We keep hearing the same thing from small steel fabricators and machine builders. They have short runs of seams, no welder free, and no room for a fixed robot cell. I want a hand-pushed MIG/MAG welding cart with a six-axis collaborative arm that one person rolls up to a bench or beside their own machine, teaches by hand and leaves to work. We'd build 200 a year at a middle price.

It has to go through an 800 mm doorway and stay under 1.2 m long without the arm, 2.3 m high and 250 kg. The arm carries 5 kg at the flange, reaches at least 800 mm from shoulder to wrist, repeats to 0.1 mm and moves at 1 m/s or more at full reach between seams. Benches are 700 to 1,000 mm high. It welds at up to 350 A from a 400 V, 32 A three-phase socket, total draw about 15 kW. Wire is 1.2 mm on S 200 spools to EN ISO 544 (200 mm across, 55 wide, 50.5 bore), changed without tools. The tool flange is ISO 9409-1-50-4-M6. Floors are smooth, but the air is full of grinding dust. It mustn't tip with the arm stretched out. People stand next to it, so it must stop on contact, and the arm must not drop on a stop or a power cut. Machine builders will want to tie in their own guards and network.

The arm is to be our own make, and a customer's fitter should be able to swap a joint without soldering. We're a sheet-metal and machining shop. There is money for a few small moulds but none for big tooling, and our deburring drum only takes small pieces.

---

**Where the weight and the reach go**

The arm decides most of this cart, so I start with what it does to the floor. I could put the arm on its own pedestal and the welding source on a trolley. That gives the user two things to push, with cables between them, and the pedestal needs ballast. One cabinet uses the 36 kg source and the 14 kg controller as that ballast, so I take the cabinet.

The arm stands at the front of the deck. Its axis is 129 mm behind the nose, so a reach of 886 mm leaves 757 mm in front of the cart. In the middle of the cart only 416 mm would be left. The deck is 1,170 mm high, which puts the shoulder at 1,288 mm. With the flange facing down, the torch's tip hangs 566 mm below the wrist centre. On a 1,000 mm bench the wrist is then 278 mm above the shoulder and still gets 707 mm past the nose.

The source sits on the floor plate. A shelf at 642 mm carries controller and switchgear. The frame is 14 pieces of S235 tube, mostly 40 x 40 x 2, with 15 mm deck plates under arm and mast. Four casters move the cart, and four screw feet at 640 x 748 mm lift it off them for welding. The feet stand outside the panels, on two 40 x 20 mm steel bars that hang on spacers below the floor.

**Six joints, two sizes**

At full stretch the shoulder carries the arm's own weight: 11 kg at 0.20 m, 3.5 at 0.65, 1.6 at 0.78 and 1.9 at 0.89, about 73 Nm. The payload adds 5 x 9.81 x 0.95 = 47 Nm, which makes 120 Nm. The elbow needs about 50 Nm. At wrist 1, torch, grip and holder (about 2 kg at 0.36 m) take 7 Nm, the last module 2, and the hose's pull 15 N x 0.274 m = 4, so 13 Nm.

One joint size throughout would hang shoulder-sized modules on the wrist, where each kilogram costs the shoulder 8 to 9 Nm. Six different ones would scatter a small volume. I make three large and three small, 600 of each a year.

One arcminute of backlash at 1.37 m is 0.40 mm, so an ordinary planetary gear misses 0.1 mm. I use strain wave reducers with their own crossed roller bearings: size 25 at 121:1 and size 17 at 101:1.

- Large: the motor gives 1.4 x 121 x 0.75 = 127 Nm, and I rate the joint at 125, with a peak of 200. At 150°/s that takes 125 x 2.62 / 0.75 = 437 W, hence 450 W motors.
- Small: the motor could hold 23 Nm, but the reducer sets the rating at 16, with a peak of 35.
- Brakes: 2 Nm x 121 = 242 Nm on the large joints and 0.4 x 101 = 40 Nm on the small ones, before friction.

Each joint has encoder rings on both motor and output. A 19-bit step at 1.37 m is 0.016 mm.

The links are 6061 tube. The 82 x 3 mm upper arm sees 120,000 / 14,190 = 8 MPa, so stiffness matters there and strength hardly does.

The T-shaped housings and the elbow are sand cast in A356 and then machined. Milled from solid they would be mostly chips, and a die-casting tool is ruled out. Reducer and motor must run in line, so a turned carrier centres both, with nominally 0.01 mm of play at each pilot. Rotor shafts are 42CrMo4 and output tubes 420 stainless, both hardened and ground. The caps are PC-ABS from small moulds with one degree of draft.

Power and bus leads run through the hollow shafts and plug in on top of each drive board. The leads through a shaft belong to that joint. To change one, the fitter takes off the caps, pulls the plugs, slides back the rubber bands and undoes the radial screws under them. A dowel clocks each seam, and a 4 mm key finds the joint's zero.

**Wire, hose and mast**

A feeder on the arm would weigh 2.2 kg, and a full spool adds 5.25 kg, which is already over the payload. In the cabinet, the hose would have to climb past the arm. So feeder and spool go on a mast behind the arm. The mast is a box of 3 mm sheet, 90 mm wide, and leans forward to bring the hose bridge within 293 mm of the arm's axis. A 310 N sideways tug at the head, about what tips the cart with the arm at home, puts 277 Nm on the foot, or 1.7 kN on each of three M10 bolts, which is 29 MPa on an M10's 58 mm², little for any steel bolt.

I estimate that the farthest pose needs about 2.8 m of hose, so I take a 3 m package. Those 0.2 m to spare must be proven at the arm's limits before release. At home that leaves more than a metre slack, which would lie on the deck. A 15 N spring retractor under the bridge holds it up in one loop.

The spool runs on plastic discs, so the live wire meets no metal there. A hand nut and spring press it against felt with about 55 N. To change wire, the user takes off the nut and draws the spindle, while open cradles hold the spool.

**Keeping current and dust apart**

A 3 mm laminate plate, insulating sleeves and zirconia dowels separate the arm from the deck. The arm has a single earth, through its plug.

The source breathes through grille and side vents. Two 180 mm fans behind a baffle draw the air out. If 15% of 14 kW is lost, 1,000 m³/h warms by about 6 K, and by twice that at half the flow. Shelf, foam tape and sealed entries shut off the upper bay, which gets filtered air from its own fan.

The stops, the pendant and a socket for outside guards lie in series on a two-channel relay. It drops the arc at once and lets the controller halt the arm under power and close the brakes. After 0.5 s it cuts the drives and the brake feed. The arm supply holds for 20 ms after a mains failure, about the time the brakes need to close. Noticing the failure takes time too. If the stretched arm, with the 8.9 kg m² found below, hung free for a further 20 ms, it would sink 120 / 8.9 x 0.02² / 2 x 0.886 = 0.002 m, or 14 mm if it was already coming down at the 0.6 m/s that I allow, and only then would the brakes begin to slow it. That is a drop, so the arm supply must hold longer, by the time that noticing takes.

**Skins and assembly**

The panels are 1.5 mm DC01, laser cut, folded and powder coated. The big ones don't fit the drum, so their flat blanks are brushed on both faces. The welded frame holds its heights to about 3 mm, so each side panel hangs from the top and floats 4 mm at the foot. No panel screw shows from the front or the sides.

I buy the welding source, controller, pendant, torch, wire drive, motors, reducers, brakes, encoders, casters and fans.

The order is: weld the frame, tap the threads for the foot bars beside the post welds, coat it, screw on casters, bars and feet, and slide in source, controller and switchgear from the open sides. Then come front panel, top cover, handle, mast and arm. The caps go on when the leads are plugged, then the hose, and last the outer panels. Each joint is run in on the bench.

**Check against the brief**

The controller's speed cap and its watch on the arm's limits have no shape in the model. Both guard people, so the cart isn't released until they are set and tested.

- Doorway 800 mm: met. It is 616 mm over the panels, with the hose loop slightly outside the left one, and 720 mm over the feet.
- Length 1.2 m: met, 1,012 mm from nose to handle. Height 2.3 m: met, 2,087 mm.
- Mass 250 kg: not shown yet. I estimate 205 kg, but adding up the pieces as drawn gives 232 kg, only 7% under, so the first cart gets weighed, and sheds steel if it is over.
- Payload 5 kg: not certain, even with the hose off and the load's centre 40 mm from the flange, 120 of 125 Nm at the shoulder. The margin is only 4% and rests on estimated masses, so the arm's parts must be weighed. At full speed the reducer lasts its full life only up to 87 Nm, so fast moves at full stretch shorten it. Its life in real use must be worked out, and a larger size taken if that falls short.
- Reach 800 mm: met, 886 mm. Benches: met, with the flange facing down the wrist gets 757 mm past the nose at 700 mm and 707 at 1,000.
- 1 m/s at full reach: missed on the way down, and to be tested for the swing. The drives reach 2.62 rad/s x 0.886 m = 2.3 m/s, but the cap below leaves just 1 m/s for the swing from seam to seam, and only 0.6 on the way down. If the contact test asks for a lower cap, the swing misses too. For the way down, the buyer must accept 0.6 m/s, or the shoulder needs a stronger joint.
- Repeatability 0.1 mm: to be tested.
- Tipping: met. Stretched forward, 112 Nm stands against 187 x 9.81 x 0.374 = 686 Nm. Sideways it is 48 against 187 x 9.81 x 0.32 = 587, so it takes (587 - 48) / 2.07 = 260 N at the mast's head to tip the cart. I want at least 250 N there. Feet under the panels, 466 mm apart, would give way at 174 N, an easy pull. On the casters, with the arm at home, 205 x 9.81 x 0.20 / 2.07 = 194 N lifts the far wheels if the near ones trail inward. But the bars let the feet rise only 13 mm off the floor, so they touch it after 5 degrees. With the centre of mass about 0.8 m up, it then takes 205 x 9.81 x (0.358 - 0.064) / 2.07 = 286 N.
- 350 A from a 32 A socket: open. The source draws 14,000 / (1.73 x 400) = 20.2 A, and the other 1,000 W add 4.3 A on one phase. To stay within 32 A takes a power factor of at least 0.77 in both, which their makers must confirm. Cooling is to be tested.
- Spool: met, a 50 mm hub for the 50.5 mm bore and 55 mm between the discs' ribs. Tool-free wire change: met, by the hand nut. Tool flange: met, four M6 on a 50 mm circle round a 31.5 H7 recess. Guards and network: met, each has its socket.
- Stop on contact, sensed from motor current: to be tested. At full speed it would miss, for with 8.9 kg m² about the shoulder, the wrist runs on 8.9 x 2.62² / (2 x 200) x 0.886 = 0.14 m sideways, and 0.34 m coming down, where the arm's weight takes 120 of the 200 Nm. So the controller caps it at 1 m/s, and at 0.6 m/s coming down. That leaves up to 25 mm at the wrist and 39 mm at the torch's tip, 1.37 m out, plus 1 to 1.5 mm for each millisecond that noticing the touch takes, all to be tested. No drop on a stop or power cut: the brakes hold 242 Nm against 120, but a power cut needs the longer supply named above, and their timing is to be tested.
- Dust: to be tested. Joint swap without soldering: met, the leads between joints plug in.
- Rolled by one person, taught by hand: to be tested.
- Middle price: not costed, which must be done before release. The plastic caps and spool discs take four small moulds.

Some weak spots remain. The outside hose can wind round the wrist if all three wrist axes turn far, until the limit on their total turn is set and tested. The arm's limits, and its clearance to the mast, are in software only. A fault there could trap a hand or tear the live hose, so I buy a controller that watches both, the wrists' total turn and the speed cap above with safety-rated functions. It reads the angles through our own boards and their bus, so its rating rests on them too, and that is still to be proven. The retractor must come off before the lamp can be changed. The 62 mm wheels suit smooth floors only, and so do the feet, which clear them by 13 mm. The feet also stand 52 mm outside the panels, where a toe can catch them, so each needs a guard that isn't in the model yet.

design.py (build123d, millimetres) builds the pieces and their assembly, and ends with product, the parts list, where each made piece names the folder of its shop programs. Its other words: bodies: what moves as one, the first standing still; joins: how the copies of a body hold; joints: a tree, each at 0 in the pose drawn; couples: gears, screws, belts and cables; cables: drawn only; order: each copy with the way it comes from, and how far; show: about six seconds of the product at work; yearly: how many are made in a year; spec: the ratings, loads, sizes and flows of such a product; drives: what moves each axis; tools: tool points with their payload; tolerances: datums, sizes and fits that matter, by piece. Part 1 of 5:

FILE: design.py
"""Mobile MIG/MAG welding cart: a cabinet on casters, a mast with feeder and spool, and a six-axis collaborative arm."""

import functools
import math
from collections import defaultdict, namedtuple
from itertools import combinations
from types import SimpleNamespace

from build123d import *


# ---------------------------------------------------------------- sizes: cabinet
SKIN = 1.5
EDGE_BREAK = 0.2  # brushed onto the cut edges of outer sheets that are too large for the tumbler
HALF_WIDTH, HALF_LENGTH = 308, 442
SILL, BEVEL = 96, 35
SHOULDER, SIDE_TOP = 1025, 1075
SIDE_TOP_FRONT, SIDE_TOP_REAR = -361, 388
CORE = 243  # half width of the dark body
DECK, DECK_FRONT, DECK_REAR = 1170, -424, 373
NOSE, CREASE, CHIN, GRILLE_TOP = -470, 1093, 628, 531
WALL_Y = 425  # outer faces of grille and rear panels
WINDOW_X, WINDOW_SILL = 246, 190
LIGHT_LENGTH, LIGHT_WIDTH, LIGHT_DROP = 304, 22, 54
LIGHT_TAPE = 0.5  # acrylic foam tape between the light bar's flange and the panel, which lets the bar grow with heat
LIGHT_STEP = SKIN + LIGHT_TAPE
GRILLE_ROWS = [(520, 6), (493, 7), (466, 7), (441, 8), (417, 8), (395, 9), (375, 9), (355, 10), (336, 10), (315, 9), (293, 9), (269, 8), (244, 8), (218, 7)]
GRILLE_COLUMNS = [(24, 31), (71, 31), (118, 31), (166, 27), (207, 17)]  # middle and length, mirrored
VENT_MIDDLE, VENT_PITCH, VENT_COLUMNS, VENT_LENGTH, VENT_END_LENGTH = 347, 26.5, 22, 17, 11
VENT_ROWS = [(0, 7), (12, 7), (24, 6), (38, 6), (52, 5), (68, 5), (84, 4), (102, 4), (120, 3), (140, 3), (160, 3)]  # offset and height, mirrored
TUBE, TUBE_WALL, BEARER_HEIGHT = 40, 2, 80  # frame
POST_X, POST_Y = CORE - SKIN - TUBE / 2, WALL_Y - SKIN - TUBE / 2
FLOOR_T, PAD_T, PLATE_T, SHELF_T = 3, 16, 15, 2
SIDE_FLOAT = 4  # a side panel's foot and locks let it hang this much higher or lower, for the welded frame holds only 3
FLOOR_TOP = SILL + SKIN + SIDE_FLOAT + FLOOR_T
PAD_TOP = FLOOR_TOP + PAD_T
PLATE_Z = DECK - SKIN - PLATE_T
RAIL_Z = PLATE_Z - BEARER_HEIGHT - TUBE / 2
SHELF_RAIL_Z, BEARERS_Y = 620, (-POST_Y, -255, 50, 315)
SHELF_TOP = SHELF_RAIL_Z + TUBE / 2 + SHELF_T
FOOT_X, FOOT_Y, CASTER_X, CASTER_Y = 320, 374, 230, 270
BAR_X, BAR_WIDTH, BAR_T, BAR_DROP = 233, 40, 20, 21  # the bars that carry the feet hang this far below the floor, clear of the side panels
BAR_Z = FLOOR_TOP - FLOOR_T - BAR_DROP - BAR_T
CASTER_HOLES, WHEEL_D, WHEEL_TRAIL = 58, 62, 30
GRILLE_SCREWS, CHIN_SCREWS, PANEL_SCREWS = (170,), (660, 830, 990), ((180, 570), (670, 910))
LIP_SCREWS, TAB_SCREWS, TAB_X = (-280, 0, 280), (-150, 150), 252
SIDE_SLIDE, SIDE_SLOT, LOCK_X, LOCKS_Z, LUG_T = 14, 7.4, 260, (300, 800), 3  # a side panel hangs on shoulder screws, slides back and is locked from the rear
RIB_Z, RIB_FLANGE, SIDE_SEAL_Y, SIDE_SEAL, SHELF_SEAL = 607, 26, (-368, 420), (20, 8, 5.5), (12, 5, 3.5)  # the tapes round the electrical bay: width, thickness and the gap that they fill
RIB_X = POST_X + TUBE / 2 + SIDE_SEAL[2]
STUD_X, STUDS_Z, KEYHOLE, GRILLE_TUCK = 280, (270, 570, 970), 12, 24
FLOOR_FRONT, FLOOR_WINDOW, SHELF_WINDOW = -428, (250, 500), (300, 300)  # welder and controller cover the windows
DRIP_Y, DRIP_Z, SWITCH_PANEL_TOP = WALL_Y + 3, 1075, 1088
GUARD_LIP_Y, GUARD_LIP_TOP = HALF_LENGTH - 2, SHOULDER + 5  # the rear panels' lips narrow the slots beside the side panels, so that no finger gets in
HANDLE_TIP, HANDLE_HEEL, HANDLE_BOLTS, HANDLE_ROOT = (516, 1174), (542, 1145), (965, 1010), 945
GRIP_D, GRIP_WALL, GRIP_AT, GRIP_SEAT = 25, 2, (516, 1149), 25
WELDER, WELDER_Y, WELDING_PLUG = (280, 560, 400), 0, 70
BAFFLE_Y, BAFFLE_T, BAFFLE_WAY_Z = WELDER_Y + WELDER[1] / 2 + 1, 1, 560
CONTROLLER, CONTROLLER_Y = (340, 350, 250), -180
GEAR_Y, DIN_Z, DIN_LENGTH = 200, 790, 340  # switchgear plate
FAN, FAN_DEPTH, FAN_HOLES, FAN_AT = 120, 25, 105, (-22, 995)
FILTER, FILTER_FLOOR, FILTER_MAT, FILTER_WALL = 124, 2.5, 8, 1.5
EXHAUST, EXHAUST_DEPTH, EXHAUST_HOLES, EXHAUST_FLANGE, EXHAUST_X, EXHAUST_Z = 180, 60, 153, 5, 95, 450
INLETS, STOP_AT, RESET_AT, ISOLATOR_AT = ((-130, 220), (0, 220), (130, 220)), (130, 1020), (60, 1020), (-120, 1000)
PENDANT, PENDANT_AT, DATA_SOCKETS = (260, 45, 180), (-50, 665), ((150, 700), (150, 760), (150, 820))

# ---------------------------------------------------------------- sizes: mast
MAST_T, MAST_X, MAST_FOOT, MAST_TOP, HEAD_T = 3, 45, 1230, 1869, 6
MAST_FRONT, MAST_REAR = (98, -15), (310, 87)  # y at the foot and at the top
PLINTH_X, PLINTH_FRONT, PLINTH_REAR, PLINTH_CORNER, PLINTH_T = 60, 40, 320, 26, 12
MAST_BOLTS, MAST_BOLT_X, MAST_WAYS, MAST_WAY_D = (135, 205, 275), 28, (170, 240), 32
PILLAR_D, PILLAR_WALL = 22, 5
GUSSET_WIDTH, GUSSET_FRONT = 40, 60
HEAD_Z, CHEEK_X, BRIDGE_FRONT, BRIDGE_Z = MAST_TOP + HEAD_T, 37, -48, 2051
CHEEK = [(-14, HEAD_Z), (88, HEAD_Z), (100, HEAD_Z + 6), (92, 1914, 5), (10, 1914, 8), (-14, 2046, 12), (72, 2050, 12), (120, 2016, 2), (144, 2042, 2), (88, 2087, 10), (-58, 2081, 14)]
RETRACTOR_Y, RETRACTOR_D, RETRACTOR_HEIGHT = -28, 66, 30
RETRACTOR_PAD, RETRACTOR_SPIGOT, RETRACTOR_PITCH, CORD_ANGLE, CORD_REACH = 2, 10, 44, 40, 43
HANGER_BALL, HANGER_DROP, HANGER_WIDTH, HANGER_WALL, HANGER_TILT = 12, 38, 16, 4, (-14, 53, 40)
LAMP_Y, LAMP_D, LAMP_LENS, LAMP_TOP, LAMP_SCREWS = 40, 66, (1941, 2027), 2046, 39
FEEDER_X, FEEDER_Y, FEEDER_Z = 60, (76, 205), (468, 674)  # y out of the mast's back, z up along it
FEEDER_INLET, WIRE_TILT, FEEDER_WAY = 106, 10, 500
HATCH_KNOB, HATCH_PANEL, SEAM_WIDTH, SEAM_DEPTH = (116, 560), ((118, 176), (496, 624)), 0.6, 0.3
HINGE_X, HINGE_LENGTH, HINGE_LEAF, FEEDER_WINDOW, HOSE_WAY_D = 38, 120, 15, ((90, 192), (482, 660)), 56
SPOOL_Y, SPOOL_Z, SPOOL_D, SPOOL_X, DISC_T, COIL_D, SPINDLE_D = 400, 1504, 216, 37, 3, 168, 16
SPOOL_ARM_Z, SPOOL_ARM_R, BOSS_D, BOSS_T, SPOOL_HUB_D, FELT_T = (1259, 1479), 36, 38, 8, 50, 4
REEL_D, REEL_WIDTH, REEL_BORE, REEL_BARREL, REEL_PIN_R, REEL_PIN_HOLE = 200, 55, 50.5, 102, 44.5, 10  # spool S 200 to EN ISO 544
JOURNAL_D, JOURNAL_X, CRADLE_T, REEL_SEATS, SPOOL_RIB, FELT_D, FELT_SEAT = 36, 41, 4, (33, 55, 70, 85), 2, 30, 2.5
SPOOL_ROOT = DISC_T / 2  # radius where barrel, drive pin and bearing stand on a disc
SPINDLE_NECK, SPINDLE_THREAD, SPINDLE_FLAT, BRAKE_SPRING = 20, 10, 4, SimpleNamespace(wire=1.6, outer=15, active_coils=4, free_length=26, fitted_length=18)

# ---------------------------------------------------------------- sizes: arm
POSE = (-1, 35, 73, -62, 7, 8)
RANGE = 175  # the arm's own; on the cart the controller also keeps it off mast and cabinet
ARM_Y, BASE_HEIGHT, BASE_D, BASE_FLANGE, BASE_PCD, INSULATOR_T, INSULATOR_BORE = -341, 60, 166, 22, 144, 3, 40
UPPER_ARM, FOREARM, ELBOW_OFFSET = 408, 376, 121.5
UPPER_TUBE_D, FORE_TUBE_D, LINK_WALL = 82, 66, 3
COLLAR_SEAT, COLLAR_TOP, WRIST_COLLAR_SEAT = 5, 25, 9
ELBOW_NOSE, ELBOW_NOSE_D, ELBOW_SEAT, ELBOW_WALL = (96, 122), 76, 102, 5
ELBOW_PIVOT, ELBOW_END_D = (61, -18), 84  # the bend turns about this point: along the forearm, and from the seam
SEAM, SLANT, STYLE_SLANT, BLEND, FIT, PRESS = 1, 14, 19, 3, 0.04, 0.03
GASKET_T, GASKET_GAP, CAP_WALL, BOARD_T, GROMMET_FLANGE = 3, 2, 2.5, 1.6, 1
SLIDE, STATOR_LEDGE, TUBE_STOP, RING_T, RING_GAP, READER_T, TAIL_WIDTH = 0.15, 0.7, 2, 3, 0.3, 1.5, 4
PILOT, SNUG, GEAR_PLAY = 3, 0.01, 0.3  # the carrier's pilots and their play; the reducer's rim stands free in the housing
CLOCK_PIN, CLOCK_PIN_LENGTH, SEAM_PIN_SEAT, PIN_PLAY = 4, 8, 5, 0.02
NOTCH_DEPTH, NOTCH_WALL, CUP_SLOT, CUP_SLOT_ROOF, READER_LEAD = 2, 1.5, 10, 1.3, 2.3  # mastering notch, and the encoder's six wires with their way out
BOND_LUG_T, BOND_LUG_ROOT, BOND_LUG_REACH, BOND_LUG_RISE = 0.5, 3.2, 8, 45
POST_ANGLES, LEAD_ANGLE, MOTOR_ANGLE, BRAKE_ANGLE, READER_ANGLE, BOARD_TURN, LOOP_ANGLE = (60, 180, 300), 70, 120, 240, 270, 30, 22

# Power sockets that lie on the boards: pitch and height of the contacts, and how far the mouth and the plug's tail reach from the pins.
XT60, XT30 = SimpleNamespace(pitch=7.2, height=4, mouth=16, tail=28), SimpleNamespace(pitch=5, height=2.6, mouth=13, tail=21)

# Joint modules: z from the output seam toward the cap
# snap_ring: thickness, width and groove of an SB ring. spring_free: the wave spring's free height. flange_ring, hub_ring: O-rings. earth: radius and angles of the hub's earth screws.
# phases: the cores' diameter, the pitch of their plug and its height. reader_loop: the angle that the encoder's slack spans, and the radius at which it drops.
LARGE = SimpleNamespace(
    name="Large", d=116, branch_d=114, axis_z=58.5, branch=81, rim_z=103, top=139, cap_edge=6, style_z=22,
    hub_d=100, hub_z=(-15, -2), pilot_d=30, band_w=15, band_t=2, seam_screw=(5, 16, 8), hub_screw=(6, 16, 8), hub_pcd=56,
    gear_d=107, nose_d=86, out_d=72, out_top=18, wave_d=61, flange_z=(16, 34), gear_screw=(5, 35, 10), gear_pcd=96,
    carrier_top=38, bearing=(25, 37, 7), front_z=40, web_z=(75, 86), room_d=107, seal=(28, 37, 4), tube_seal=(17, 24, 4), tail=(17, 23),
    stator_d=85, stator_z=(46, 73), rotor_d=56, rotor_z=(52, 68), rotor_bore=32, shaft_bore=18, flats=22.2, ring_seat=22, tube=(17, 1.5),
    brake_d=70, brake_top=104, brake_pcd=62, brake_screw=30, ring_d=44, post=35, post_upper=10, post_r=49.5, board_d=106, notch=(24, 42),
    plug=XT60, shaft_plug=(-27, 10), branch_plug=(1, -27), bus_plugs=((25, 0), (42, 0)), wrist_plug=(-43, 4),
    snap_ring=(1.5, 2.3, 38.2), spring_free=2.5, gear_pilot=70, flange_ring=(76, 1.5), hub_ring=(36, 1.5), board_hole=17.5, earth=(41, (180, 90)), earth_d=3, phases=(2.1, 7.5, 24), reader_loop=(22, 39),
    way=(20, 47, 50, 102), lead=(7, 38), plug_r=43, core_d=3.4, ratio=121, rated=125, peak=200, speed=150)
SMALL = SimpleNamespace(
    name="Small", d=72, branch_d=71, axis_z=44, branch=57.5, rim_z=73.5, top=99, cap_edge=4, style_z=15,
    hub_d=62, hub_z=(-9.5, -1.5), pilot_d=18, band_w=9, band_t=1.2, seam_screw=(3, 10, 6), hub_screw=(4, 10, 6), hub_pcd=28,
    gear_d=64, nose_d=48, out_d=38, out_top=11, wave_d=41, flange_z=(8, 21), gear_screw=(3, 20, 8), gear_pcd=57,
    carrier_top=23.5, bearing=(17, 26, 5), front_z=25.5, web_z=(48, 55), room_d=64, seal=(20, 26, 3), tube_seal=(12, 16, 3), tail=(12, 18),
    stator_d=50, stator_z=(30, 46), rotor_d=32, rotor_z=(33, 43), rotor_bore=22, shaft_bore=13, flats=15.2, ring_seat=15, tube=(12, 1),
    brake_d=42, brake_top=67, brake_pcd=35, brake_screw=20, ring_d=25, post=28, post_upper=8, post_r=28, board_d=63, notch=(14, 25),
    plug=XT30, shaft_plug=(-20, 6), branch_plug=(-6, -16), bus_plugs=((17.5, -1), (24.5, 4)), wrist_plug=None,
    snap_ring=(1.2, 1.75, 27), spring_free=2, gear_pilot=45, flange_ring=(48, 1), hub_ring=(20, 1), board_hole=14, earth=(23, (180,)), earth_d=2.2, phases=(1.2, 3, 18), reader_loop=(32, 22.4),
    way=(12, 28, 38, 70), lead=(4.5, 22), plug_r=25.5, core_d=2.4, ratio=101, rated=16, peak=35, speed=180)
MODULES = (LARGE, LARGE, LARGE, SMALL, SMALL, SMALL)
# Large joints: the motor holds 1.4 N m x 121 x 0.75 = 127 N m for good; the reducer bears a mean of 140, and 87 at speed for its full life.
# Small joints: the motor holds 0.3 N m x 101 x 0.75 = 23 N m; the reducer bears 16.

# Tool flange to ISO 9409-1-50-4-M6. The torch is drawn with z out of the flange face.
TOOL_BODY, FLANGE_T, FLANGE_D, FLANGE_PCD, FLANGE_RECESS, FLANGE_PIN = 36, 14, 63, 50, 31.5, 6
TOOL_FLOOR, TOOL_PILOT, TOOL_SOCKET_Z, TOOL_SCREWS, TOOL_DOWEL = 29, 24, -21, (20, 160, 200, 340), (90,)
HOLDER_PIN, HOLDER_PIN_LENGTH, BRACKET_PINS = 4, 12, ((-7, -16), (7, 26))
ADAPTER_T, BRACKET_WIDTH, BRACKET_LEG, BRACKET_FRONT, BRACKET_END = 10, 24, (88, 104), 40, 138
TORCH_Y, TORCH_D, TORCH_START, CLAMP_Z, CLAMP_GAP = 133, 40, 46, (108, 136), 1
NECK_Z, NECK_D, NECK_R, NECK_ANGLE, NECK_RUN, NOZZLE_LENGTH = 300, 18, 95, 35, 52, 92
TEACH_AT, TEACH_D, TEACH_Z = (-51, 146), 26, (2, 142)
SADDLE_Z, SADDLE_X, SADDLE_TOP, RING_D, RING_BORE, RING_Y = (98, 120), 52, 62, 68, 40, 94
HOSE_D = 31
HOSE_LENGTH = 3000  # from the feeder's plug to the torch

# ---------------------------------------------------------------- features
CUT = Mode.SUBTRACT
PITCH = {2: 0.4, 3: 0.5, 4: 0.7, 5: 0.8, 6: 1, 8: 1.25, 10: 1.5, 16: 2}
CLEAR = {3: 3.4, 4: 4.5, 5: 5.5, 6: 6.6, 8: 9, 10: 11, 16: 17}
HEAD = {3: 5.5, 4: 7, 5: 8.5, 6: 10, 8: 13, 10: 16, 16: 24}
SHANK = {3: 4.2, 5: 6.4, 6: 8.7}  # of self-clinching nuts
RIVET_NUT = 7
NUT = {4: (7, 3.2), 5: (8, 4.7), 16: (24, 14.8), 22: (27, 5), 32: (36, 5)}  # across flats, and height
BUTTON = {3: 5.7, 4: 7.6, 5: 9.5, 6: 10.5}
TURNED_OVER = Rot(180, 0, 0)
# A hole: at has its z out of the metal. tap is the thread's depth, sink a countersink's diameter, recess a counterbore's diameter and depth.
Drilled = namedtuple("Drilled", "at d depth tap sink recess ream", defaults=(0, 0, None, False))


def facing(point, way):
    return Plane(origin=point, z_dir=way).location


def circle_of(pcd, z, count, first=0):
    """Places on a bolt circle; count may be a list of angles."""
    angles = [first + 360 * k / count for k in range(count)] if isinstance(count, int) else count
    return [Rot(0, 0, a) * Pos(pcd / 2, 0, z) for a in angles]


def mirrored(*values):
    return [s * v for v in values for s in (1, -1)]


def tapped(places, d, thread, through=False):
    return [Drilled(p, d, thread if through else thread + 3 * PITCH[d], thread) for p in places]


def plain(places, d, depth, **more):
    return [Drilled(p, d, depth, **more) for p in places]


def outline(corners):
    """A sketch from corners (u, v) or (u, v, radius)."""
    with BuildSketch() as sketch:
        area = sum(a[0] * b[1] - a[1] * b[0] for a, b in zip(corners, [*corners[1:], corners[0]]))
        Polygon(*[c[:2] for c in (corners if area > 0 else corners[::-1])], align=None)
        for corner in corners:
            if len(corner) > 2:
                fillet(sketch.vertices().sort_by_distance((*corner[:2], 0))[0], corner[2])
    return sketch.sketch


def slab(shape, z0, z1, plane=Plane.XY, mode=Mode.ADD):
    sketch = outline(shape) if isinstance(shape, list) else shape
    extrude(plane.offset(z0) * sketch, z1 - z0, dir=plane.z_dir, mode=mode)


def spin(profile, at=Location(), mode=Mode.ADD):
    """Revolves corners (radius, z) about the z of at."""
    revolve(at * (Plane.XZ * outline(profile)), Axis.Z.located(at), mode=mode)


def rod(d, z0, z1, at=Location(), mode=Mode.ADD):
    with Locations(*[p * Pos(0, 0, (z0 + z1) / 2) for p in (at if isinstance(at, list) else [at])]):
        Cylinder(d / 2, abs(z1 - z0), mode=mode)


def block(x, y, z, at=Location(), mode=Mode.ADD):
    with Locations(at * Pos(*[sum(span) / 2 for span in (x, y, z)])):
        Box(*[abs(b - a) for a, b in (x, y, z)], mode=mode)


def hexagon(flats, z0, z1, at=Location(), mode=Mode.ADD):
    r = flats / math.sqrt(3)
    slab([(r * math.cos(k * math.pi / 3), r * math.sin(k * math.pi / 3)) for k in range(6)], z0, z1, Plane(at), mode)


def ring_profile(bore, d, z0, z1, edge=0):
    """A ring, with the ends of its bore chamfered by edge."""
    r = bore / 2
    return [(r + edge, z0), (d / 2, z0), (d / 2, z1), (r + edge, z1), *[(r, z1 - edge), (r, z0 + edge)] * bool(edge)]


def drill(holes):
    """Cuts the holes; threads stand at their major diameter."""
    tools = []
    for h in holes:
        r = h.d / 2
        core = r - PITCH[h.d] / 2 if h.tap and h.tap < h.depth else r
        mouth = [(r, 0)]
        if h.sink:
            mouth = [(h.sink / 2, 0), (r, r - h.sink / 2)]
        if h.recess:
            mouth = [(h.recess[0] / 2, 0), (h.recess[0] / 2, -h.recess[1]), (r, -h.recess[1])]
        step = [(r, -h.tap), (core, -h.tap)] if core < r else []
        tools.append(h.at * hole_tool(((0, 0.05), (mouth[0][0] + 0.05 * bool(h.sink), 0.05), *mouth[1:], *step, (core, -h.depth), (0, -h.depth))))
    add(tools, mode=CUT)


@functools.cache
def hole_tool(profile):
    return Solid.revolve(Face(Wire.make_polygon([(r, 0, z) for r, z in profile])), 360, Axis.Z)


def slots(plane, fields, depth, edge=0):
    """Cuts rectangles (u, v, length, height) from plane inward, and breaks their mouths in that plane by edge."""
    add([plane * Pos(u, v) * slot_tool(l, h, depth, edge) for u, v, l, h in fields], clean=False, mode=CUT)


@functools.cache
def slot_tool(length, height, depth, edge):
    tool = Solid.make_box(length, height, depth + 2, Plane((-length / 2, -height / 2, -depth - 1)))
    if not edge:
        return tool
    mouth = Solid.make_box(length + 4 * edge, height + 4 * edge, 2, Plane((-length / 2 - 2 * edge, -height / 2 - 2 * edge, -2 * edge)))
    return tool.fuse(mouth.chamfer(3 * edge, None, mouth.edges().group_by(Axis.Z)[0])).solid()


def break_edges(edge, where=lambda rim: True):
    """Breaks a sheet's cut edges on both faces; bend reliefs, and round holes, which screws and bushes fill, stay square."""
    if edge:
        sides = defaultdict(list)
        for face in faces():
            for rim in face.edges().filter_by(lambda e: not e.is_closed and e.length > 4 * SKIN and where(e)):
                sides[rim].append(face.normal_at(rim @ 0.5))
        chamfer([rim for rim, (a, b) in sides.items() if abs(a.dot(b)) < 1e-3], edge)


def fold(t, *walls):
    """Sheet of thickness t, inside radius t. Each wall is the outline of its outer face, anticlockwise from outside; walls that meet along an edge are joined by a bend."""
    walls = [[Vector(p) for p in wall] for wall in walls]
    edges = [list(zip(wall, wall[1:] + wall[:1])) for wall in walls]
    normals = [sum((a.cross(b) for a, b in rim), Vector()).normalized() for rim in edges]
    faces = [Face(Wire.make_polygon(wall)) for wall in walls]
    bends = []
    for i, k in combinations(range(len(walls)), 2):
        for a, b in edges[i]:
            way = (b - a).normalized()
            for c, d in edges[k]:
                spans = (0, (b - a).length), ((d - a).dot(way), (c - a).dot(way))
                start, end = max(s[0] for s in spans), min(s[1] for s in spans)
                if end - start < t or max((p - a).cross(way).length for p in (c, d)) > 1e-6:
                    continue
                angle = normals[i].get_angle(normals[k])
                outward = normals[i].cross(normals[k]).dot(way) > 0
                back = (2 * t if outward else t) * math.tan(math.radians(angle / 2))
                insides = normals[i].cross(way), way.cross(normals[k])
                for n, inside, span in zip((i, k), insides, spans):
                    patch = lambda u0, u1, deep: Face(Wire.make_polygon([a + way * u + inside * v for u, v in ((u0, 0), (u1, 0), (u1, deep), (u0, deep))]))
                    goes_on = [abs(u - v) > 4 * t or faces[n].is_inside(a + way * (u + s * 4 * t) + inside * (t / 4)) for u, v, s in zip((start, end), span, (-1, 1))]
                    cuts = [patch(start - (0 if goes_on[0] else 8 * t), end + (0 if goes_on[1] else 8 * t), back)]
                    cuts += [patch(u, u + s * t, back + t) for u, s, relief in zip((start, end), (-1, 1), goes_on) if relief]
                    faces[n] = faces[n].cut(*cuts).faces().sort_by(SortBy.AREA)[-1]
                bends.append((i, k, a, way, start, end, insides, back, angle, outward))
    solids = [Solid.extrude(face, normal * -t) for face, normal in zip(faces, normals)]
    for i, k, a, way, start, end, insides, back, angle, outward in bends:
        for n, inside in zip((i, k), insides):
            on_line = [(v.center() - a).dot(way) for v in faces[n].vertices() if abs((v.center() - a).dot(inside) - back) < 1e-5]
            start, end = max(start, min(on_line)), min(end, max(on_line))
        root = a + insides[0] * back
        strip = Face(Wire.make_polygon([root + way * u - normals[i] * v for u, v in ((start, 0), (end, 0), (end, t), (start, t))]))
        solids.append(Solid.revolve(strip, angle, Axis(root + normals[i] * (-2 * t if outward else t), way if outward else -way)))
    add(solids)


def other_hand(part):
    return part.mirror(Plane.YZ)


# ---------------------------------------------------------------- joint modules
def socket_place(j):
    """Where the next module's seam lies in a housing."""
    return Pos(j.branch + SEAM, 0, j.axis_z) * Rot(0, 90, 0)


def rim_place(j):
    return Pos(0, 0, j.rim_z) * Rot(0, -SLANT, 0)


def band_r(j):
    return j.branch_d / 2 - j.band_t


def radial(j, r):
    """The circle of screws under a seam's band."""
    return [p * Rot(0, 90, 0) for p in circle_of(2 * r, sum(j.hub_z) / 2, j.seam_screw[2], 180 / j.seam_screw[2])]


def seam_sink(j):
    return j.seam_screw[0] * 0.07


def socket_holes(j, at=Location()):
    d = j.seam_screw[0]
    return plain([at * p for p in radial(j, band_r(j))], CLEAR[d], band_r(j) - j.hub_d / 2 + 1, sink=round(2.24 * d + 2 * seam_sink(j), 2))


def seam_pin(j):
    """The pin that stands out of a hub or collar, and clocks it in its socket."""
    return facing((j.hub_d / 2, 0, sum(j.hub_z) / 2), (1, 0, 0))


def spigot_holes(j, wall=None):
    d, length, _ = j.seam_screw
    reach = length - (band_r(j) - j.hub_d / 2) + 2
    return [*tapped(radial(j, j.hub_d / 2), d, wall + 1 if wall else round(reach), through=bool(wall)), Drilled(seam_pin(j), CLOCK_PIN, wall + 2 if wall else SEAM_PIN_SEAT, ream=True)]


def pin_slot_floor(j):
    return seam_pin(j).position.Z - CLOCK_PIN / 2 - 0.5


def cut_pin_slot(j, at=Location()):
    """The slot under the band, in which the seam's pin slides home."""
    block((j.hub_d / 2 - 1, band_r(j) + 0.5), mirrored((CLOCK_PIN + PIN_PLAY) / 2), (pin_slot_floor(j), 0), at, CUT)


def socket_mouth(j):
    """Corners from the foot of the band's rebate, over the lip, to the hub's seat."""
    return [(j.branch_d / 2, -SEAM - j.band_w), (band_r(j), -SEAM - j.band_w), (band_r(j), -SEAM), (j.hub_d / 2 + 0.5, -SEAM), (j.hub_d / 2, -SEAM - 0.5), (j.hub_d / 2, j.hub_z[0])]


def cut_socket(j, at):
    spin([*socket_mouth(j), (0, j.hub_z[0]), (0, 0), (j.d / 2 + 2, 0), (j.d / 2 + 2, -SEAM - j.band_w)], at, CUT)
    cut_pin_slot(j, at)


def web_floor(j):
    """The floor of the rear bearing's seat, on which the wave spring lies."""
    return j.web_z[0] + j.bearing[2] + 1


def housing_bores(j):
    """Diameter and end of each bore: the reducer's room, the seat of carrier and stator, the ledge that its stack stops on, bearing, and the brake's pilot."""
    return [(j.gear_d + GEAR_PLAY, j.carrier_top), (j.stator_d + FIT, j.rotor_z[1] - 1), (j.stator_d - 2 * STATOR_LEDGE, j.web_z[0]), (j.bearing[1], web_floor(j)), (j.bearing[0] + 6, j.web_z[1])]


def housing_bore(j):
    """Corners of the main bore, from the seam to beyond the rim."""
    corners, start = [], 0
    for k, (d, end) in enumerate(housing_bores(j)):
        corners += [(d / 2 + 0.5, start), (d / 2, start + 0.5)] if k in (0, 1, 3) else [(d / 2, start)]
        corners.append((d / 2, start := end))
    return [*corners, (j.room_d / 2, j.web_z[1]), (j.room_d / 2, j.top)]


def gear_places(j, z):
    return [p * TURNED_OVER for p in circle_of(j.gear_pcd, z, j.gear_screw[2], 180 / j.gear_screw[2])]


def hub_places(j, z):
    return [p * TURNED_OVER for p in circle_of(j.hub_pcd, z, j.hub_screw[2])]


def brake_places(j, z):
    return circle_of(j.brake_pcd, z, 3, 90)


def post_places(j, z):
    return circle_of(2 * j.post_r, z, POST_ANGLES)


def housing_holes(j):
    d, length, _ = j.gear_screw
    web = j.web_z[1] - j.web_z[0]
    return [*tapped(gear_places(j, j.carrier_top), d, j.flange_z[0] + length - j.carrier_top + 1.5),
            *tapped(brake_places(j, j.web_z[1]), 3, web, through=True), *tapped(post_places(j, j.web_z[1]), 3, 7.5),
            *plain(circle_of(2 * j.lead[1], j.web_z[1], [LEAD_ANGLE]), j.lead[0], web), *socket_holes(j, socket_place(j))]


def housing_skin(j, front=0, rear=0, side=0):
    """Barrel and side branch, blended into each other; each is longer by what is given."""
    with BuildPart() as tee:
        rod(j.d, -front - 2 * BLEND, j.top + rear, Rot(0, 0, 180))
        rod(j.branch_d, -j.branch - SEAM, side - SEAM, socket_place(j))
        fillet(tee.edges().filter_by(GeomType.BSPLINE), BLEND)
        split(bisect_by=Plane.XY.offset(-front), keep=Keep.TOP)
    add(tee.part)
    half = j.d / 2 + 1
    groove = Solid.make_cylinder(half, j.top, Plane.XY).cut(Solid.make_cylinder(j.d / 2 - 0.5, j.top, Plane.XY))
    sheet = Pos(0, 0, j.style_z) * Rot(0, -STYLE_SLANT, 0) * Solid.make_box(2 * j.d, 2 * j.d, 1, Plane((-j.d, -j.d, 0)))
    branch = socket_place(j) * Solid.make_cylinder(j.branch_d / 2 + BLEND, j.branch + SEAM, Plane((0, 0, -j.branch - SEAM)))
    add(groove.intersect(sheet).solids()[0].cut(branch).solids(), mode=CUT)


def branch_recess(j):
    """Diameter of the room behind the next hub, and x of its floor."""
    return j.hub_d - 8, j.d / 2 - 1


def mastering_notch(j):
    """With the band slid back, a 4 mm key passes from the socket's slot into this notch at one angle of the axis only: its mechanical zero."""
    return rectangle((NOTCH_WALL - j.d / 2, 3 - j.gear_d / 2), mirrored(-(CLOCK_PIN + PIN_PLAY) / 2), 1.2)


def lip_relief(j):
    """Above this height the blend is milled away for the cap's lip."""
    return j.axis_z + j.branch_d / 2 + 0.5


def housing(j):
    with BuildPart() as part:
        housing_skin(j)
        split(bisect_by=Plane(rim_place(j)), keep=Keep.BOTTOM)
        spin(ring_profile(j.d + 0.1, j.d + 4 * BLEND, lip_relief(j), j.top), mode=CUT)
        spin([(0, 0), *housing_bore(j), (0, j.top)], mode=CUT)
        cut_socket(j, socket_place(j))
        slab(mastering_notch(j), 0, NOTCH_DEPTH, mode=CUT)
        recess, floor = branch_recess(j)
        rod(recess, floor - j.branch - SEAM, 0, socket_place(j), CUT)
        width, x, z0, z1 = j.way
        with BuildSketch(Plane.YZ.offset(x)):  # cable way from the board to the branch
            with Locations((0, (z0 + z1) / 2)):
                SlotOverall(z1 - z0, width, rotation=90)
        extrude(amount=floor - x, mode=CUT)
        drill(housing_holes(j))
    return part.part


def board_z(j):
    return j.web_z[1] + j.post


def cap_boss_z(j):
    return board_z(j) + BOARD_T + BOND_LUG_T + j.post_upper


def drafted(r, z0, z1, edge=0):
    """A plug of radius r at z0 that narrows upward by one degree."""
    top = (r - (z1 - z0) * math.tan(math.radians(1)), z1)
    return [(0, z0), (r, z0), (*top, edge) if edge else top, (0, z1)]


def cap_parting(j):
    return Plane(rim_place(j)).offset(-1)


def cap_outside(j):
    """The cap before it is hollowed: crown, lip and screw recesses."""
    low, rim = j.rim_z - j.d / 4, Plane(rim_place(j))
    with BuildPart() as part:
        spin(drafted(j.d / 2 + 2.3, low, j.top))
        split(bisect_by=rim.offset(GASKET_GAP + CAP_WALL), keep=Keep.BOTTOM)
        spin(drafted(j.d / 2 + 0.2, low, j.top, j.cap_edge))
        split(bisect_by=cap_parting(j), keep=Keep.TOP)
        for place in post_places(j, cap_boss_z(j)):
            spin([(0, -1), (1.7, -1), (1.75, CAP_WALL), (3.2, CAP_WALL), (3.4, 12), (0, 12)], place, CUT)
    return part.part


def cap_inside(j):
    """The room under the cap: the seat in the lip, and the crown less its three bosses."""
    low, rim = j.rim_z - j.d / 4, Plane(rim_place(j))
    with BuildPart() as part:
        spin(drafted(j.d / 2 + 1, low, j.top))
        split(bisect_by=rim.offset(GASKET_GAP), keep=Keep.BOTTOM)
        spin(drafted(j.d / 2 + 0.2 - CAP_WALL, low, j.top - CAP_WALL, j.cap_edge - CAP_WALL))
        for place in post_places(j, cap_boss_z(j)):
            spin([(0, 0), (7, 0), (7.3, 12), (0, 12)], place * Pos(1.5, 0, 0), CUT)
    return part.part


def cap(j):
    with BuildPart() as part:
        add(cap_outside(j))
        add(cap_inside(j), mode=CUT)
    return part.part


def gasket(j):
    stretch = 1 / math.cos(math.radians(SLANT))
    with BuildPart() as part:
        with BuildSketch():
            for r, mode in ((j.d / 2, Mode.ADD), (j.d / 2 - 3, CUT)):
                Ellipse(r * stretch, r, mode=mode)
        extrude(amount=GASKET_T)
    return part.part


def turned(profile, holes=()):
    with BuildPart() as part:
        spin(profile)
        if holes:
            drill(holes)
    return part.part


def band_profile(j):
    """The band is stretched by 2% over its rebate."""
    return ring_profile(round(1.96 * band_r(j), 1), j.branch_d, -SEAM - j.band_w, -0.3)


def hub_profile(j):
    (z0, z1), r, bore, pilot, way = j.hub_z, (j.hub_d - FIT) / 2, (j.tube[0] + FIT) / 2, (j.pilot_d - FIT) / 2, j.tube[0] / 2 - j.tube[1]
    return [(way + 0.3, z0), (r - 0.6, z0), (r, z0 + 0.6), (r, z1), (pilot, z1), (pilot, z1 + 2.5), (pilot - 0.5, z1 + 3), (bore + 0.3, z1 + 3), (bore, z1 + 2.7), (bore, z0 + TUBE_STOP), (way, z0 + TUBE_STOP), (way, z0 + 0.3)]


def hub_dowel(j, z):
    """Clocks the hub on the reducer's output."""
    return circle_of(j.hub_pcd, z, [180 / j.hub_screw[2]])[0] * TURNED_OVER


def hub_earths(j):
    """The earth screws in a hub's outer face; their x points at the axis."""
    r, angles = j.earth
    return [p * Rot(0, 180, 0) for p in circle_of(2 * r, j.hub_z[0], angles)]


def hub_holes(j):
    d, thickness = j.hub_screw[0], j.hub_z[1] - j.hub_z[0]
    return [*plain(hub_places(j, j.hub_z[0]), CLEAR[d], thickness, recess=(HEAD[d] + 1, d + 0.3)), *tapped(hub_earths(j), 3, 6.5 if j is LARGE else thickness, through=j is SMALL), *spigot_holes(j)]


def hub_slot(j):
    """Takes the reducer's dowel; it points at the axis, so that the pilot alone centres the hub."""
    return hub_dowel(j, 0) * outline(rectangle(mirrored(-CLOCK_PIN / 2 - 0.4), mirrored(-(CLOCK_PIN + PIN_PLAY) / 2), 1.7))


def joint_hub(j):
    with BuildPart() as part:
        spin(hub_profile(j))
        slab(hub_slot(j), *j.hub_z, mode=CUT)
        drill(hub_holes(j))
    return part.part


def ring_groove(j):
    """Diameter, start and end of the groove for the snap ring."""
    thickness, _, d = j.snap_ring
    return d, j.front_z - thickness - 0.05, j.front_z + 0.05


def carrier_profile(j):
    """Holds the rotor's fixed bearing between a lip and a snap ring, and in front of them the shaft seal.
    Its nose centres the reducer on that bearing; its tail sits in the stator's seat, which is bored in line with the rear bearing's."""
    r, seat, lip, z0, z1, top = j.gear_d / 2, j.bearing[1] / 2, j.bearing[1] / 2 - 1.5, j.flange_z[1], j.carrier_top, j.front_z + j.bearing[2]
    room, nose, tip, tail = j.wave_d / 2 + 0.5, (j.gear_pilot - SNUG) / 2, z0 - PILOT + 0.5, (j.stator_d + FIT - SNUG) / 2
    return [(seat + 0.4, z0), (room, z0), (room, tip), (nose - 0.3, tip), (nose, tip + 0.3), (nose, z0), (r, z0), (r, z1 - 0.5), (r - 0.5, z1), (tail, z1), (tail, z1 + PILOT - 0.3), (tail - 0.3, z1 + PILOT),
            (seat + 3, z1 + PILOT), (seat + 3, top + 1), (lip, top + 1), (lip, top), (seat, top), (seat, z0 + 0.4)]


def carrier(j):
    with BuildPart() as part:
        spin(carrier_profile(j))
        rod(*ring_groove(j), mode=CUT)
        drill(carrier_holes(j))
    return part.part


def snap_ring(j):
    thickness, width, d = j.snap_ring
    with BuildPart() as part:
        spin(ring_profile(d - 2 * width, d, j.front_z - thickness, j.front_z))
        block((0, j.bearing[1]), mirrored(2), (0, j.top), mode=CUT)
    return part.part


def lip_seal(bore, d, width):
    """A rotary shaft seal, open toward -z, with its lip drawn 0.15 into the shaft."""
    r, rim = bore / 2, d / 2 + 0.02
    return turned([(rim - 0.3, 0), (rim, 0.3), (rim, width - 0.3), (rim - 0.3, width), (r + 0.4, width), (r - 0.15, 1), (r + 0.3, 0.4), (r + 0.8, 0.4), (r + 0.9, width - 1), (rim - 0.7, width - 1), (rim - 0.7, 0)])


def carrier_holes(j):
    return plain(gear_places(j, j.flange_z[1]), CLEAR[j.gear_screw[0]], j.carrier_top - j.flange_z[1])


GROUND_SEATS = (0, 1, 4, 6, 8)


def shaft_top(j):
    return j.brake_top + RING_GAP + RING_T


def shaft_seats(j):
    """Diameter, start and end of each step: wave generator, bearing, shoulder, collar, magnets, shoulder, bearing, brake, encoder ring."""
    d, _, width = j.bearing
    ends = [j.out_top + j.tube_seal[2] + 0.5, j.front_z + 0.2, j.front_z + width, j.rotor_z[0] - 1, *j.rotor_z, j.web_z[0], j.web_z[1] + 1, j.brake_top + RING_GAP, shaft_top(j)]
    steps = [d - 1 + PRESS, d + 0.01, d + 3, j.rotor_bore + 3, j.rotor_bore - FIT, d + 3, d + 0.01, d - 0.7 - SLIDE, j.ring_seat - FIT]
    return list(zip(steps, ends, ends[1:]))


def shaft_profile(j, stock=0):
    """stock is left on the seats that are ground."""
    seats, corners, lead = shaft_seats(j), [], 0.3
    for k, (d, z0, z1) in enumerate(seats):
        r, more = d / 2, stock * (k in GROUND_SEATS)
        corners += [(r - lead, z0), (r + more, z0 + lead + more), (r + more, z1)] if k < 3 else [(r + more, z0), (r + more, z1 - lead - more), (r - lead, z1)]
    return [(j.shaft_bore / 2, seats[0][1]), *corners, (j.shaft_bore / 2, shaft_top(j))]


def shaft(j):
    """The brake's disc slides on two flats."""
    d, start, end = shaft_seats(j)[7]
    with BuildPart() as part:
        spin(shaft_profile(j))
        for turn in (0, 180):
            block(mirrored(d), (j.flats / 2, d), (start, end), Rot(0, 0, turn), CUT)
    return part.part


def reader_z(j):
    return shaft_top(j) + RING_GAP + RING_T + 0.5


def tail_z(j):
    """Where the bearing lies that carries the output tube's free end."""
    return reader_z(j) + READER_T + 0.8


def tube_span(j):
    return j.hub_z[0] + TUBE_STOP, tail_z(j) + TAIL_WIDTH


def tube_profile(j, stock=0):
    """stock is left on the outside, which is ground for seal, encoder ring and bearing."""
    (z0, z1), r, bore = tube_span(j), (j.tube[0] + 0.01) / 2, j.tube[0] / 2 - j.tube[1]
    return [(bore, z0), (r - 0.3, z0), (r + stock, z0 + 0.3 + stock), (r + stock, z1 - 0.3 - stock), (r - 0.3, z1), (bore + 0.4, z1), (bore, z1 - 0.4)]


def tube_bush(j):
    """Guards the leads where they bend into the output tube."""
    r, z = j.tube[0] / 2 - j.tube[1] - 0.05, j.hub_z[0]
    return turned([(r - 0.5, z - 1.5, 1), (r + 2.5, z - 1.5), (r + 2.5, z), (r, z), (r, z + 6), (r - 0.5, z + 6)])


def board(j):
    """The notch lets the leads down to the branch; their plugs pass it, and the hole."""
    width, floor = j.notch
    with BuildPart() as part:
        spin(ring_profile(j.board_hole, j.board_d, 0, BOARD_T))
        slab(rectangle((floor, j.d), mirrored(-width / 2), 2), 0, BOARD_T, Plane(Rot(0, 0, -BOARD_TURN)), CUT)
        drill(plain([Rot(0, 0, -BOARD_TURN) * p for p in post_places(j, BOARD_T)], 3.2, BOARD_T))
    return part.part


def lanes(j):
    """Where the two power cores and the bus lead lie side by side."""
    return [(j.core_d + 0.2) * k for k in (-1, 0, 1)]


def grommet(j, size):
    """Grips the leads in the board's hole, so that their twist doesn't reach the plugs."""
    r, top, beside = j.board_hole / 2, BOARD_T + GROMMET_FLANGE, lanes(size)[2]
    with BuildPart() as part:
        spin([(0, -1.2), (r - 0.3, -1.2), (r + 0.7, -0.4), (r + 0.7, 0), (r, 0), (r, BOARD_T), (r + 0.8, BOARD_T), (r + 0.8, top), (0, top)])
        rod(size.core_d, -2, top, on_top([(x, 0) for x in lanes(size)], 0), CUT)
        rod(size.earth_d, -2, top, Pos(0, beside, 0), CUT)
        block((-beside, r + 1), mirrored(0.2), (-2, top), mode=CUT)
        block(mirrored(0.2), (0, beside), (-2, top), mode=CUT)
    return part.part


def ring_seat(ring):
    """Mean diameter, width and depth of an O-ring's groove: it is squeezed by a quarter and fills three quarters."""
    bore, cord = ring
    return bore + cord, 1.4 * cord, 0.75 * cord


def cut_ring_seat(ring, z):
    mean, width, depth = ring_seat(ring)
    spin(ring_profile(mean - width, mean + width, z - depth, z + depth), mode=CUT)


def flexspline(j):
    """The reducer's fixed part: flexspline, flange with its pilot and O-ring groove, and the outer ring of the crossed roller bearing."""
    (z0, z1), out, wave, pilot = j.flange_z, j.out_d / 2 + 0.05, j.wave_d / 2 + 0.05, j.gear_pilot / 2
    with BuildPart() as part:
        spin([(out, 0), (j.nose_d / 2, 0), (j.nose_d / 2, z0), (j.gear_d / 2, z0), (j.gear_d / 2, z1), (pilot + 0.3, z1), (pilot, z1 - 0.3), (pilot, z1 - PILOT), (wave, z1 - PILOT), (wave, j.out_top + 0.1), (out, j.out_top + 0.1)])
        cut_ring_seat(j.flange_ring, z1)
        drill(plain(gear_places(j, z0), CLEAR[j.gear_screw[0]], z1 - z0))
    return part.part


def output_holes(j):
    return tapped(hub_places(j, j.hub_z[1]), j.hub_screw[0], j.hub_screw[1] * 0.8)


def circular_spline(j):
    with BuildPart() as part:
        spin(ring_profile(j.pilot_d, j.out_d, j.hub_z[1], j.out_top, 0.3))
        cut_ring_seat(j.hub_ring, j.hub_z[1])
        drill([*output_holes(j), Drilled(hub_dowel(j, j.hub_z[1]), CLOCK_PIN, CLOCK_PIN_LENGTH / 2)])
    return part.part


def wave_generator(j):
    """Its hub runs in the shaft seal and bears on the fixed bearing; the tube's seal sits in its bore."""
    bore, r, hub, z0, z1 = j.tube_seal[1] / 2, j.wave_d / 2, j.seal[0] / 2, j.out_top + 0.2, j.flange_z[1] - 1
    return turned([(bore + 0.3, z0), (r, z0), (r, z1), (hub, z1), (hub, j.front_z - 1), (hub - 0.5, j.front_z), (bore + 0.3, j.front_z), (bore, j.front_z - 0.3), (bore, z0 + 0.3)])


def stator(j):
    (z0, z1), (a, b), r, gap = j.stator_z, j.rotor_z, j.stator_d / 2, j.rotor_d / 2 + 0.5
    return turned([(gap + 1, z0, 1), (r - 1.5, z0, 2), (r - 1.5, a + 1), (r, a + 1), (r, b - 1), (r - 1.5, b - 1), (r - 1.5, z1, 2), (gap + 1, z1, 1), (gap + 1, b - 1), (gap, b - 1), (gap, a + 1), (gap + 1, a + 1)])


def rotor(j):
    return turned(ring_profile(j.rotor_bore, j.rotor_d, *j.rotor_z, 0.3))


def race(size, outer):
    d, outside, width = size
    pitch = d + 0.32 * (outside - d)
    r, edge = pitch / 2 + 0.05 * outer, (outside if outer else d) / 2
    corner = edge + math.copysign(0.3, r - edge)
    return turned([(edge, 0.3), (corner, 0), (r, 0), (r, width / 2 - 1), (r + 0.6, width / 2), (r, width / 2 + 1), (r, width), (corner, width), (edge, width - 0.3)])


def wave_spring(j):
    """Three waves that preload the rotor's bearings: higher when free, drawn 0.3 into the outer ring."""
    angles = [math.radians(a) for a in range(0, 360, 15)]
    rims = [Edge.make_spline([(d / 2 * math.cos(a), d / 2 * math.sin(a), 0.5 * math.cos(3 * a) + 0.2) for a in angles], periodic=True) for d in (j.bearing[0] + 5, j.bearing[1] - 0.4)]
    with BuildPart() as part:
        add(Solid.extrude(Face.make_surface_from_curves(*rims), (0, 0, 0.3)))
    return part.part


def cup_d(j):
    return j.ring_d + 4


def brake_body(j):
    """A pilot centres it in the web, and its recess centres the encoder cup."""
    z0, bore, room, pilot, recess = j.web_z[1], j.bearing[0] / 2 + 0.5, j.brake_pcd / 2 - 3, j.bearing[0] / 2 + 2.95, cup_d(j) / 2
    return turned([(bore, web_floor(j) + 0.2), (pilot - 0.3, web_floor(j) + 0.2), (pilot, web_floor(j) + 0.5), (pilot, z0), (j.brake_d / 2, z0), (j.brake_d / 2, j.brake_top), (recess, j.brake_top), (recess, j.brake_top - 1.2),
                   (bore, j.brake_top - 1.2), (bore, z0 + 6.2), (room, z0 + 6.2), (room, z0 + 1.8), (bore, z0 + 1.8)], plain(brake_places(j, j.brake_top), CLEAR[3], j.brake_top - z0))


def brake_disc(j):
    """It floats on the shaft's flats, so that the springs pinch it between both faces."""
    z0, z1, d = j.web_z[1] + 2, j.web_z[1] + 6, shaft_seats(j)[7][0] + SLIDE
    with BuildPart() as part:
        spin(ring_profile(d, j.brake_pcd - 7, z0, z1))
        for turn in (0, 180):
            block(mirrored(d / 3), ((j.flats + SLIDE) / 2, d / 2 + 0.5), (z0, z1), Rot(0, 0, turn))
    return part.part


def ring_screws(j):
    """The set screws of the motor's ring and of the output's, with their tips on shaft and tube."""
    return [facing((-seat / 2 - 3, 0, z - RING_T / 2), (-1, 0, 0)) for seat, z in ((shaft_seats(j)[8][0], shaft_top(j)), (j.tube[0] + 0.01, shaft_top(j) + RING_GAP + RING_T))]


def ring_parting(j):
    """The radius that parts the two rings' magnet tracks."""
    return (j.ring_d + j.tube[0]) / 4

def motor_ring(j):
    """The upper hole lets the key through to the output ring's screw."""
    z0, top, mid = shaft_top(j) - RING_T, reader_z(j) - 0.5, ring_parting(j) + 0.3
    with BuildPart() as part:
        spin([(j.ring_seat / 2, z0 + 0.3), (j.ring_seat / 2 + 0.3, z0), (j.ring_d / 2, z0), (j.ring_d / 2, top), (mid, top), (mid, shaft_top(j)), (j.ring_seat / 2, shaft_top(j))])
        for place, d in zip(ring_screws(j), (2, 2.4)):
            rod(d, -4, j.ring_d, place, CUT)
    return part.part


def output_ring(j):
    with BuildPart() as part:
        spin(ring_profile(j.tube[0] + FIT, 2 * ring_parting(j) - 0.6, shaft_top(j) + RING_GAP, shaft_top(j) + RING_GAP + RING_T, 0.3))
        rod(2, -4, j.ring_d, ring_screws(j)[1], CUT)
    return part.part


def brake_screw_z(j):
    return j.web_z[1] + j.brake_screw - 6


def reader(j):
    return turned(ring_profile(j.tube[0] + 2, j.ring_d + 0.9, reader_z(j), reader_z(j) + READER_T))


def cup_profile(j):
    """Its foot clamps the brake; its roof carries the reader and the output tube's bearing."""
    r, room, seat, foot, roof, top = cup_d(j) / 2, j.ring_d / 2 + 0.5, j.tail[1] / 2, j.brake_top, reader_z(j) + READER_T, tail_z(j) + TAIL_WIDTH
    return [(room, foot - 1), (r - FIT / 2 - 0.3, foot - 1), (r - FIT / 2, foot - 0.7), (r - FIT / 2, foot), (j.brake_d / 2, foot), (j.brake_d / 2, brake_screw_z(j)), (r, brake_screw_z(j)), (r, roof + 2), (seat + 2, roof + 2),
            (seat + 2, top), (seat + 0.3, top), (seat, top - 0.3), (seat, tail_z(j)), (seat - 1, tail_z(j)), (seat - 1, roof), (room, roof)]


def cup_holes(j):
    return plain(brake_places(j, brake_screw_z(j)), CLEAR[3], brake_screw_z(j) - j.brake_top)


def cup_slot(j):
    """Open through roof, wall and pilot: the encoder's plug passes it, and the reader slides up with its lead in it."""
    return Rot(0, 0, READER_ANGLE - j.reader_loop[0]) * outline(rectangle((j.ring_d / 2 - CUP_SLOT_ROOF, cup_d(j) / 2 + 2), mirrored(-CUP_SLOT / 2), 2.2))


def cup(j):
    with BuildPart() as part:
        spin(cup_profile(j))
        slab(cup_slot(j), j.brake_top - 2, j.top, mode=CUT)
        drill(cup_holes(j))
    return part.part


def make_large_housing():
    return housing(LARGE)


def make_small_housing():
    return housing(SMALL)


def make_large_cap():
    return cap(LARGE)


def make_small_cap():
    return cap(SMALL)


def make_large_gasket():
    return gasket(LARGE)


def make_small_gasket():
    return gasket(SMALL)


def make_large_band():
    return turned(band_profile(LARGE))


def make_small_band():
    return turned(band_profile(SMALL))


def make_large_hub():
    return joint_hub(LARGE)


def make_small_hub():
    return joint_hub(SMALL)


def make_large_carrier():
    return carrier(LARGE)


def make_small_carrier():
    return carrier(SMALL)


def make_large_shaft():
    return shaft(LARGE)


def make_small_shaft():
    return shaft(SMALL)


def make_large_output_tube():
    return turned(tube_profile(LARGE))


def make_small_output_tube():
    return turned(tube_profile(SMALL))


def make_large_encoder_cup():
    return cup(LARGE)


def make_small_encoder_cup():
    return cup(SMALL)


def make_large_drive_board():
    return board(LARGE)


def make_small_drive_board():
    return board(SMALL)


# ---------------------------------------------------------------- base and links
BASE_UNDER = INSULATOR_T - BASE_HEIGHT
BASE_RECESS, SLEEVE_FLANGE, WASHER_T = 6.5, 2, 1.6
BASE_PIN, BASE_PIN_LENGTH, BASE_PIN_SEAT, BASE_PIN_DEPTH, BASE_SLOT = 8, 25, 10, 12, 10


def base_places(z):
    return circle_of(BASE_PCD, z, 4, 45)


def base_pins(z):
    return circle_of(BASE_PCD, z, 2)


def base_profile():
    top, r, room = BASE_FLANGE - BASE_HEIGHT, LARGE.d / 2, LARGE.hub_d / 2 - 3
    return [(room, BASE_UNDER), (BASE_D / 2, BASE_UNDER), (BASE_D / 2, top - 1), (BASE_D / 2 - 1, top), (r, top), (r, -SEAM - LARGE.band_w), *socket_mouth(LARGE)[1:], (room, LARGE.hub_z[0])]


def base_holes():
    return [*plain(base_places(BASE_FLANGE - BASE_HEIGHT), 11, BASE_FLANGE - INSULATOR_T, recess=(18, BASE_RECESS)), *socket_holes(LARGE),
            *plain([base_pins(BASE_UNDER)[0] * TURNED_OVER], BASE_PIN + PIN_PLAY, BASE_PIN_DEPTH, ream=True)]


def make_base():
    """One dowel stands in a reamed hole, the other in a slot that points at it."""
    with BuildPart() as part:
        spin(base_profile())
        drill(base_holes())
        cut_pin_slot(LARGE)
        with BuildSketch(Plane(base_pins(BASE_UNDER)[1])):
            SlotOverall(BASE_SLOT, BASE_PIN + PIN_PLAY)
        extrude(amount=BASE_PIN_DEPTH, mode=CUT)
    return part.part


def insulator_holes():
    return plain(base_places(INSULATOR_T) + base_pins(INSULATOR_T), CLEAR[8], INSULATOR_T)


def make_insulating_plate():
    return turned(ring_profile(INSULATOR_BORE, BASE_D, 0, INSULATOR_T), insulator_holes())


def spigot(j, stock=0):
    """stock is left on spigot and shoulder, which are cut when the link has been welded."""
    r, end = (j.hub_d - FIT) / 2, j.hub_z[0] + 0.5
    return [(r - 0.6, end), (r + stock, end + 0.6 + stock), (r + stock, -SEAM - stock), (j.branch_d / 2, -SEAM - stock)]


def collar_profile(stock=0):
    bore, seat = UPPER_TUBE_D / 2 - LINK_WALL, UPPER_TUBE_D / 2 + 0.05
    return [(bore, LARGE.hub_z[0] + 0.5), *spigot(LARGE, stock), (LARGE.branch_d / 2, 10, 18), (seat + 3, 21, 4), (seat + 2, COLLAR_TOP), (seat + 0.5, COLLAR_TOP), (seat, COLLAR_TOP - 0.5), (seat, COLLAR_SEAT), (bore, COLLAR_SEAT)]


def collar_holes():
    return spigot_holes(LARGE, (LARGE.hub_d - UPPER_TUBE_D) / 2 + LINK_WALL)


def make_arm_collar():
    return turned(collar_profile(), collar_holes())


def wrist_collar_profile(stock=0):
    bore, nose = SMALL.hub_d / 2 - 7, FORE_TUBE_D / 2 - LINK_WALL - 0.05
    return [(bore, SMALL.hub_z[0] + 0.5), *spigot(SMALL, stock), (SMALL.branch_d / 2, 3), (FORE_TUBE_D / 2, WRIST_COLLAR_SEAT), (nose, WRIST_COLLAR_SEAT), (nose, 24), (nose - 1, 25), (bore, 25)]


def wrist_collar_holes():
    return spigot_holes(SMALL, 7)


def make_wrist_collar():
    return turned(wrist_collar_profile(), wrist_collar_holes())


UPPER_TUBE_LENGTH = UPPER_ARM - 2 * (LARGE.branch + SEAM + COLLAR_SEAT)
FORE_TUBE_LENGTH = FOREARM - ELBOW_SEAT - (SMALL.branch + SEAM + WRIST_COLLAR_SEAT)
ELBOW_AXIS = Pos(0, 0, LARGE.axis_z - ELBOW_OFFSET) * Rot(0, 90, 0)  # z along the forearm


def make_upper_arm_tube():
    return turned(ring_profile(UPPER_TUBE_D - 2 * LINK_WALL, UPPER_TUBE_D, 0, UPPER_TUBE_LENGTH))


def make_forearm_tube():
    return turned(ring_profile(FORE_TUBE_D - 2 * LINK_WALL, FORE_TUBE_D, 0, FORE_TUBE_LENGTH))


def elbow_bend(first_wall=0, wall=0):
    """The bend, lofted through round sections that fan about its pivot and narrow toward the forearm."""
    pivot, sections = Vector(ELBOW_PIVOT[0], 0, ELBOW_PIVOT[1]), []
    reach = pivot.X, pivot.Z - ELBOW_AXIS.position.Z
    for angle in range(0, 91, 10):
        blend, way = 1 - math.cos(math.radians(angle)) ** 4, Vector(-1, 0, 0).rotate(Axis.Y, -angle)
        centre = pivot + way * (reach[0] + (reach[1] - reach[0]) * blend)
        r = (LARGE.branch_d + (ELBOW_END_D - LARGE.branch_d) * blend) / 2 - wall - (first_wall - wall) * (1 - blend) ** 3
        ends = [(way * s, Vector(0, s, 0)) for s in mirrored(r)]
        sections.append(Wire([arc for u, v in ends for arc in (Edge.make_bezier(centre + u, centre + u + v, centre + v, weights=ROUND), Edge.make_bezier(centre + v, centre + v - u, centre - u, weights=ROUND))]))
    return Solid.make_loft(sections)


ROUND = [1, math.sqrt(0.5), 1]  # the weights of a quarter circle
ELBOW_MOUTH_WALL, ELBOW_THROAT_D = 10, FORE_TUBE_D - 2 * LINK_WALL


def elbow_skin(mouth=0, nose=0):
    """The elbow's outside, longer at each end by what is given."""
    add(elbow_bend())
    rod(LARGE.branch_d, ELBOW_PIVOT[1], mouth - SEAM)
    start, end, r = ELBOW_PIVOT[0], ELBOW_NOSE[1] + nose, ELBOW_NOSE_D / 2
    spin([(0, start), (ELBOW_END_D / 2, start), (ELBOW_END_D / 2, start + 12), (r + 1, ELBOW_NOSE[0]), (r, ELBOW_NOSE[0]), (r, end), (0, end)], ELBOW_AXIS)


def elbow_room():
    with BuildPart() as part:
        add(elbow_bend(ELBOW_MOUTH_WALL, ELBOW_WALL))
        rod(LARGE.branch_d - 2 * ELBOW_MOUTH_WALL, ELBOW_PIVOT[1], 0)
        start, r = ELBOW_PIVOT[0], ELBOW_THROAT_D / 2
        spin([(0, start), (ELBOW_END_D / 2 - ELBOW_WALL, start), (r, ELBOW_NOSE[0]), (r, ELBOW_NOSE[1] + 1), (0, ELBOW_NOSE[1] + 1)], ELBOW_AXIS)
    return part.part
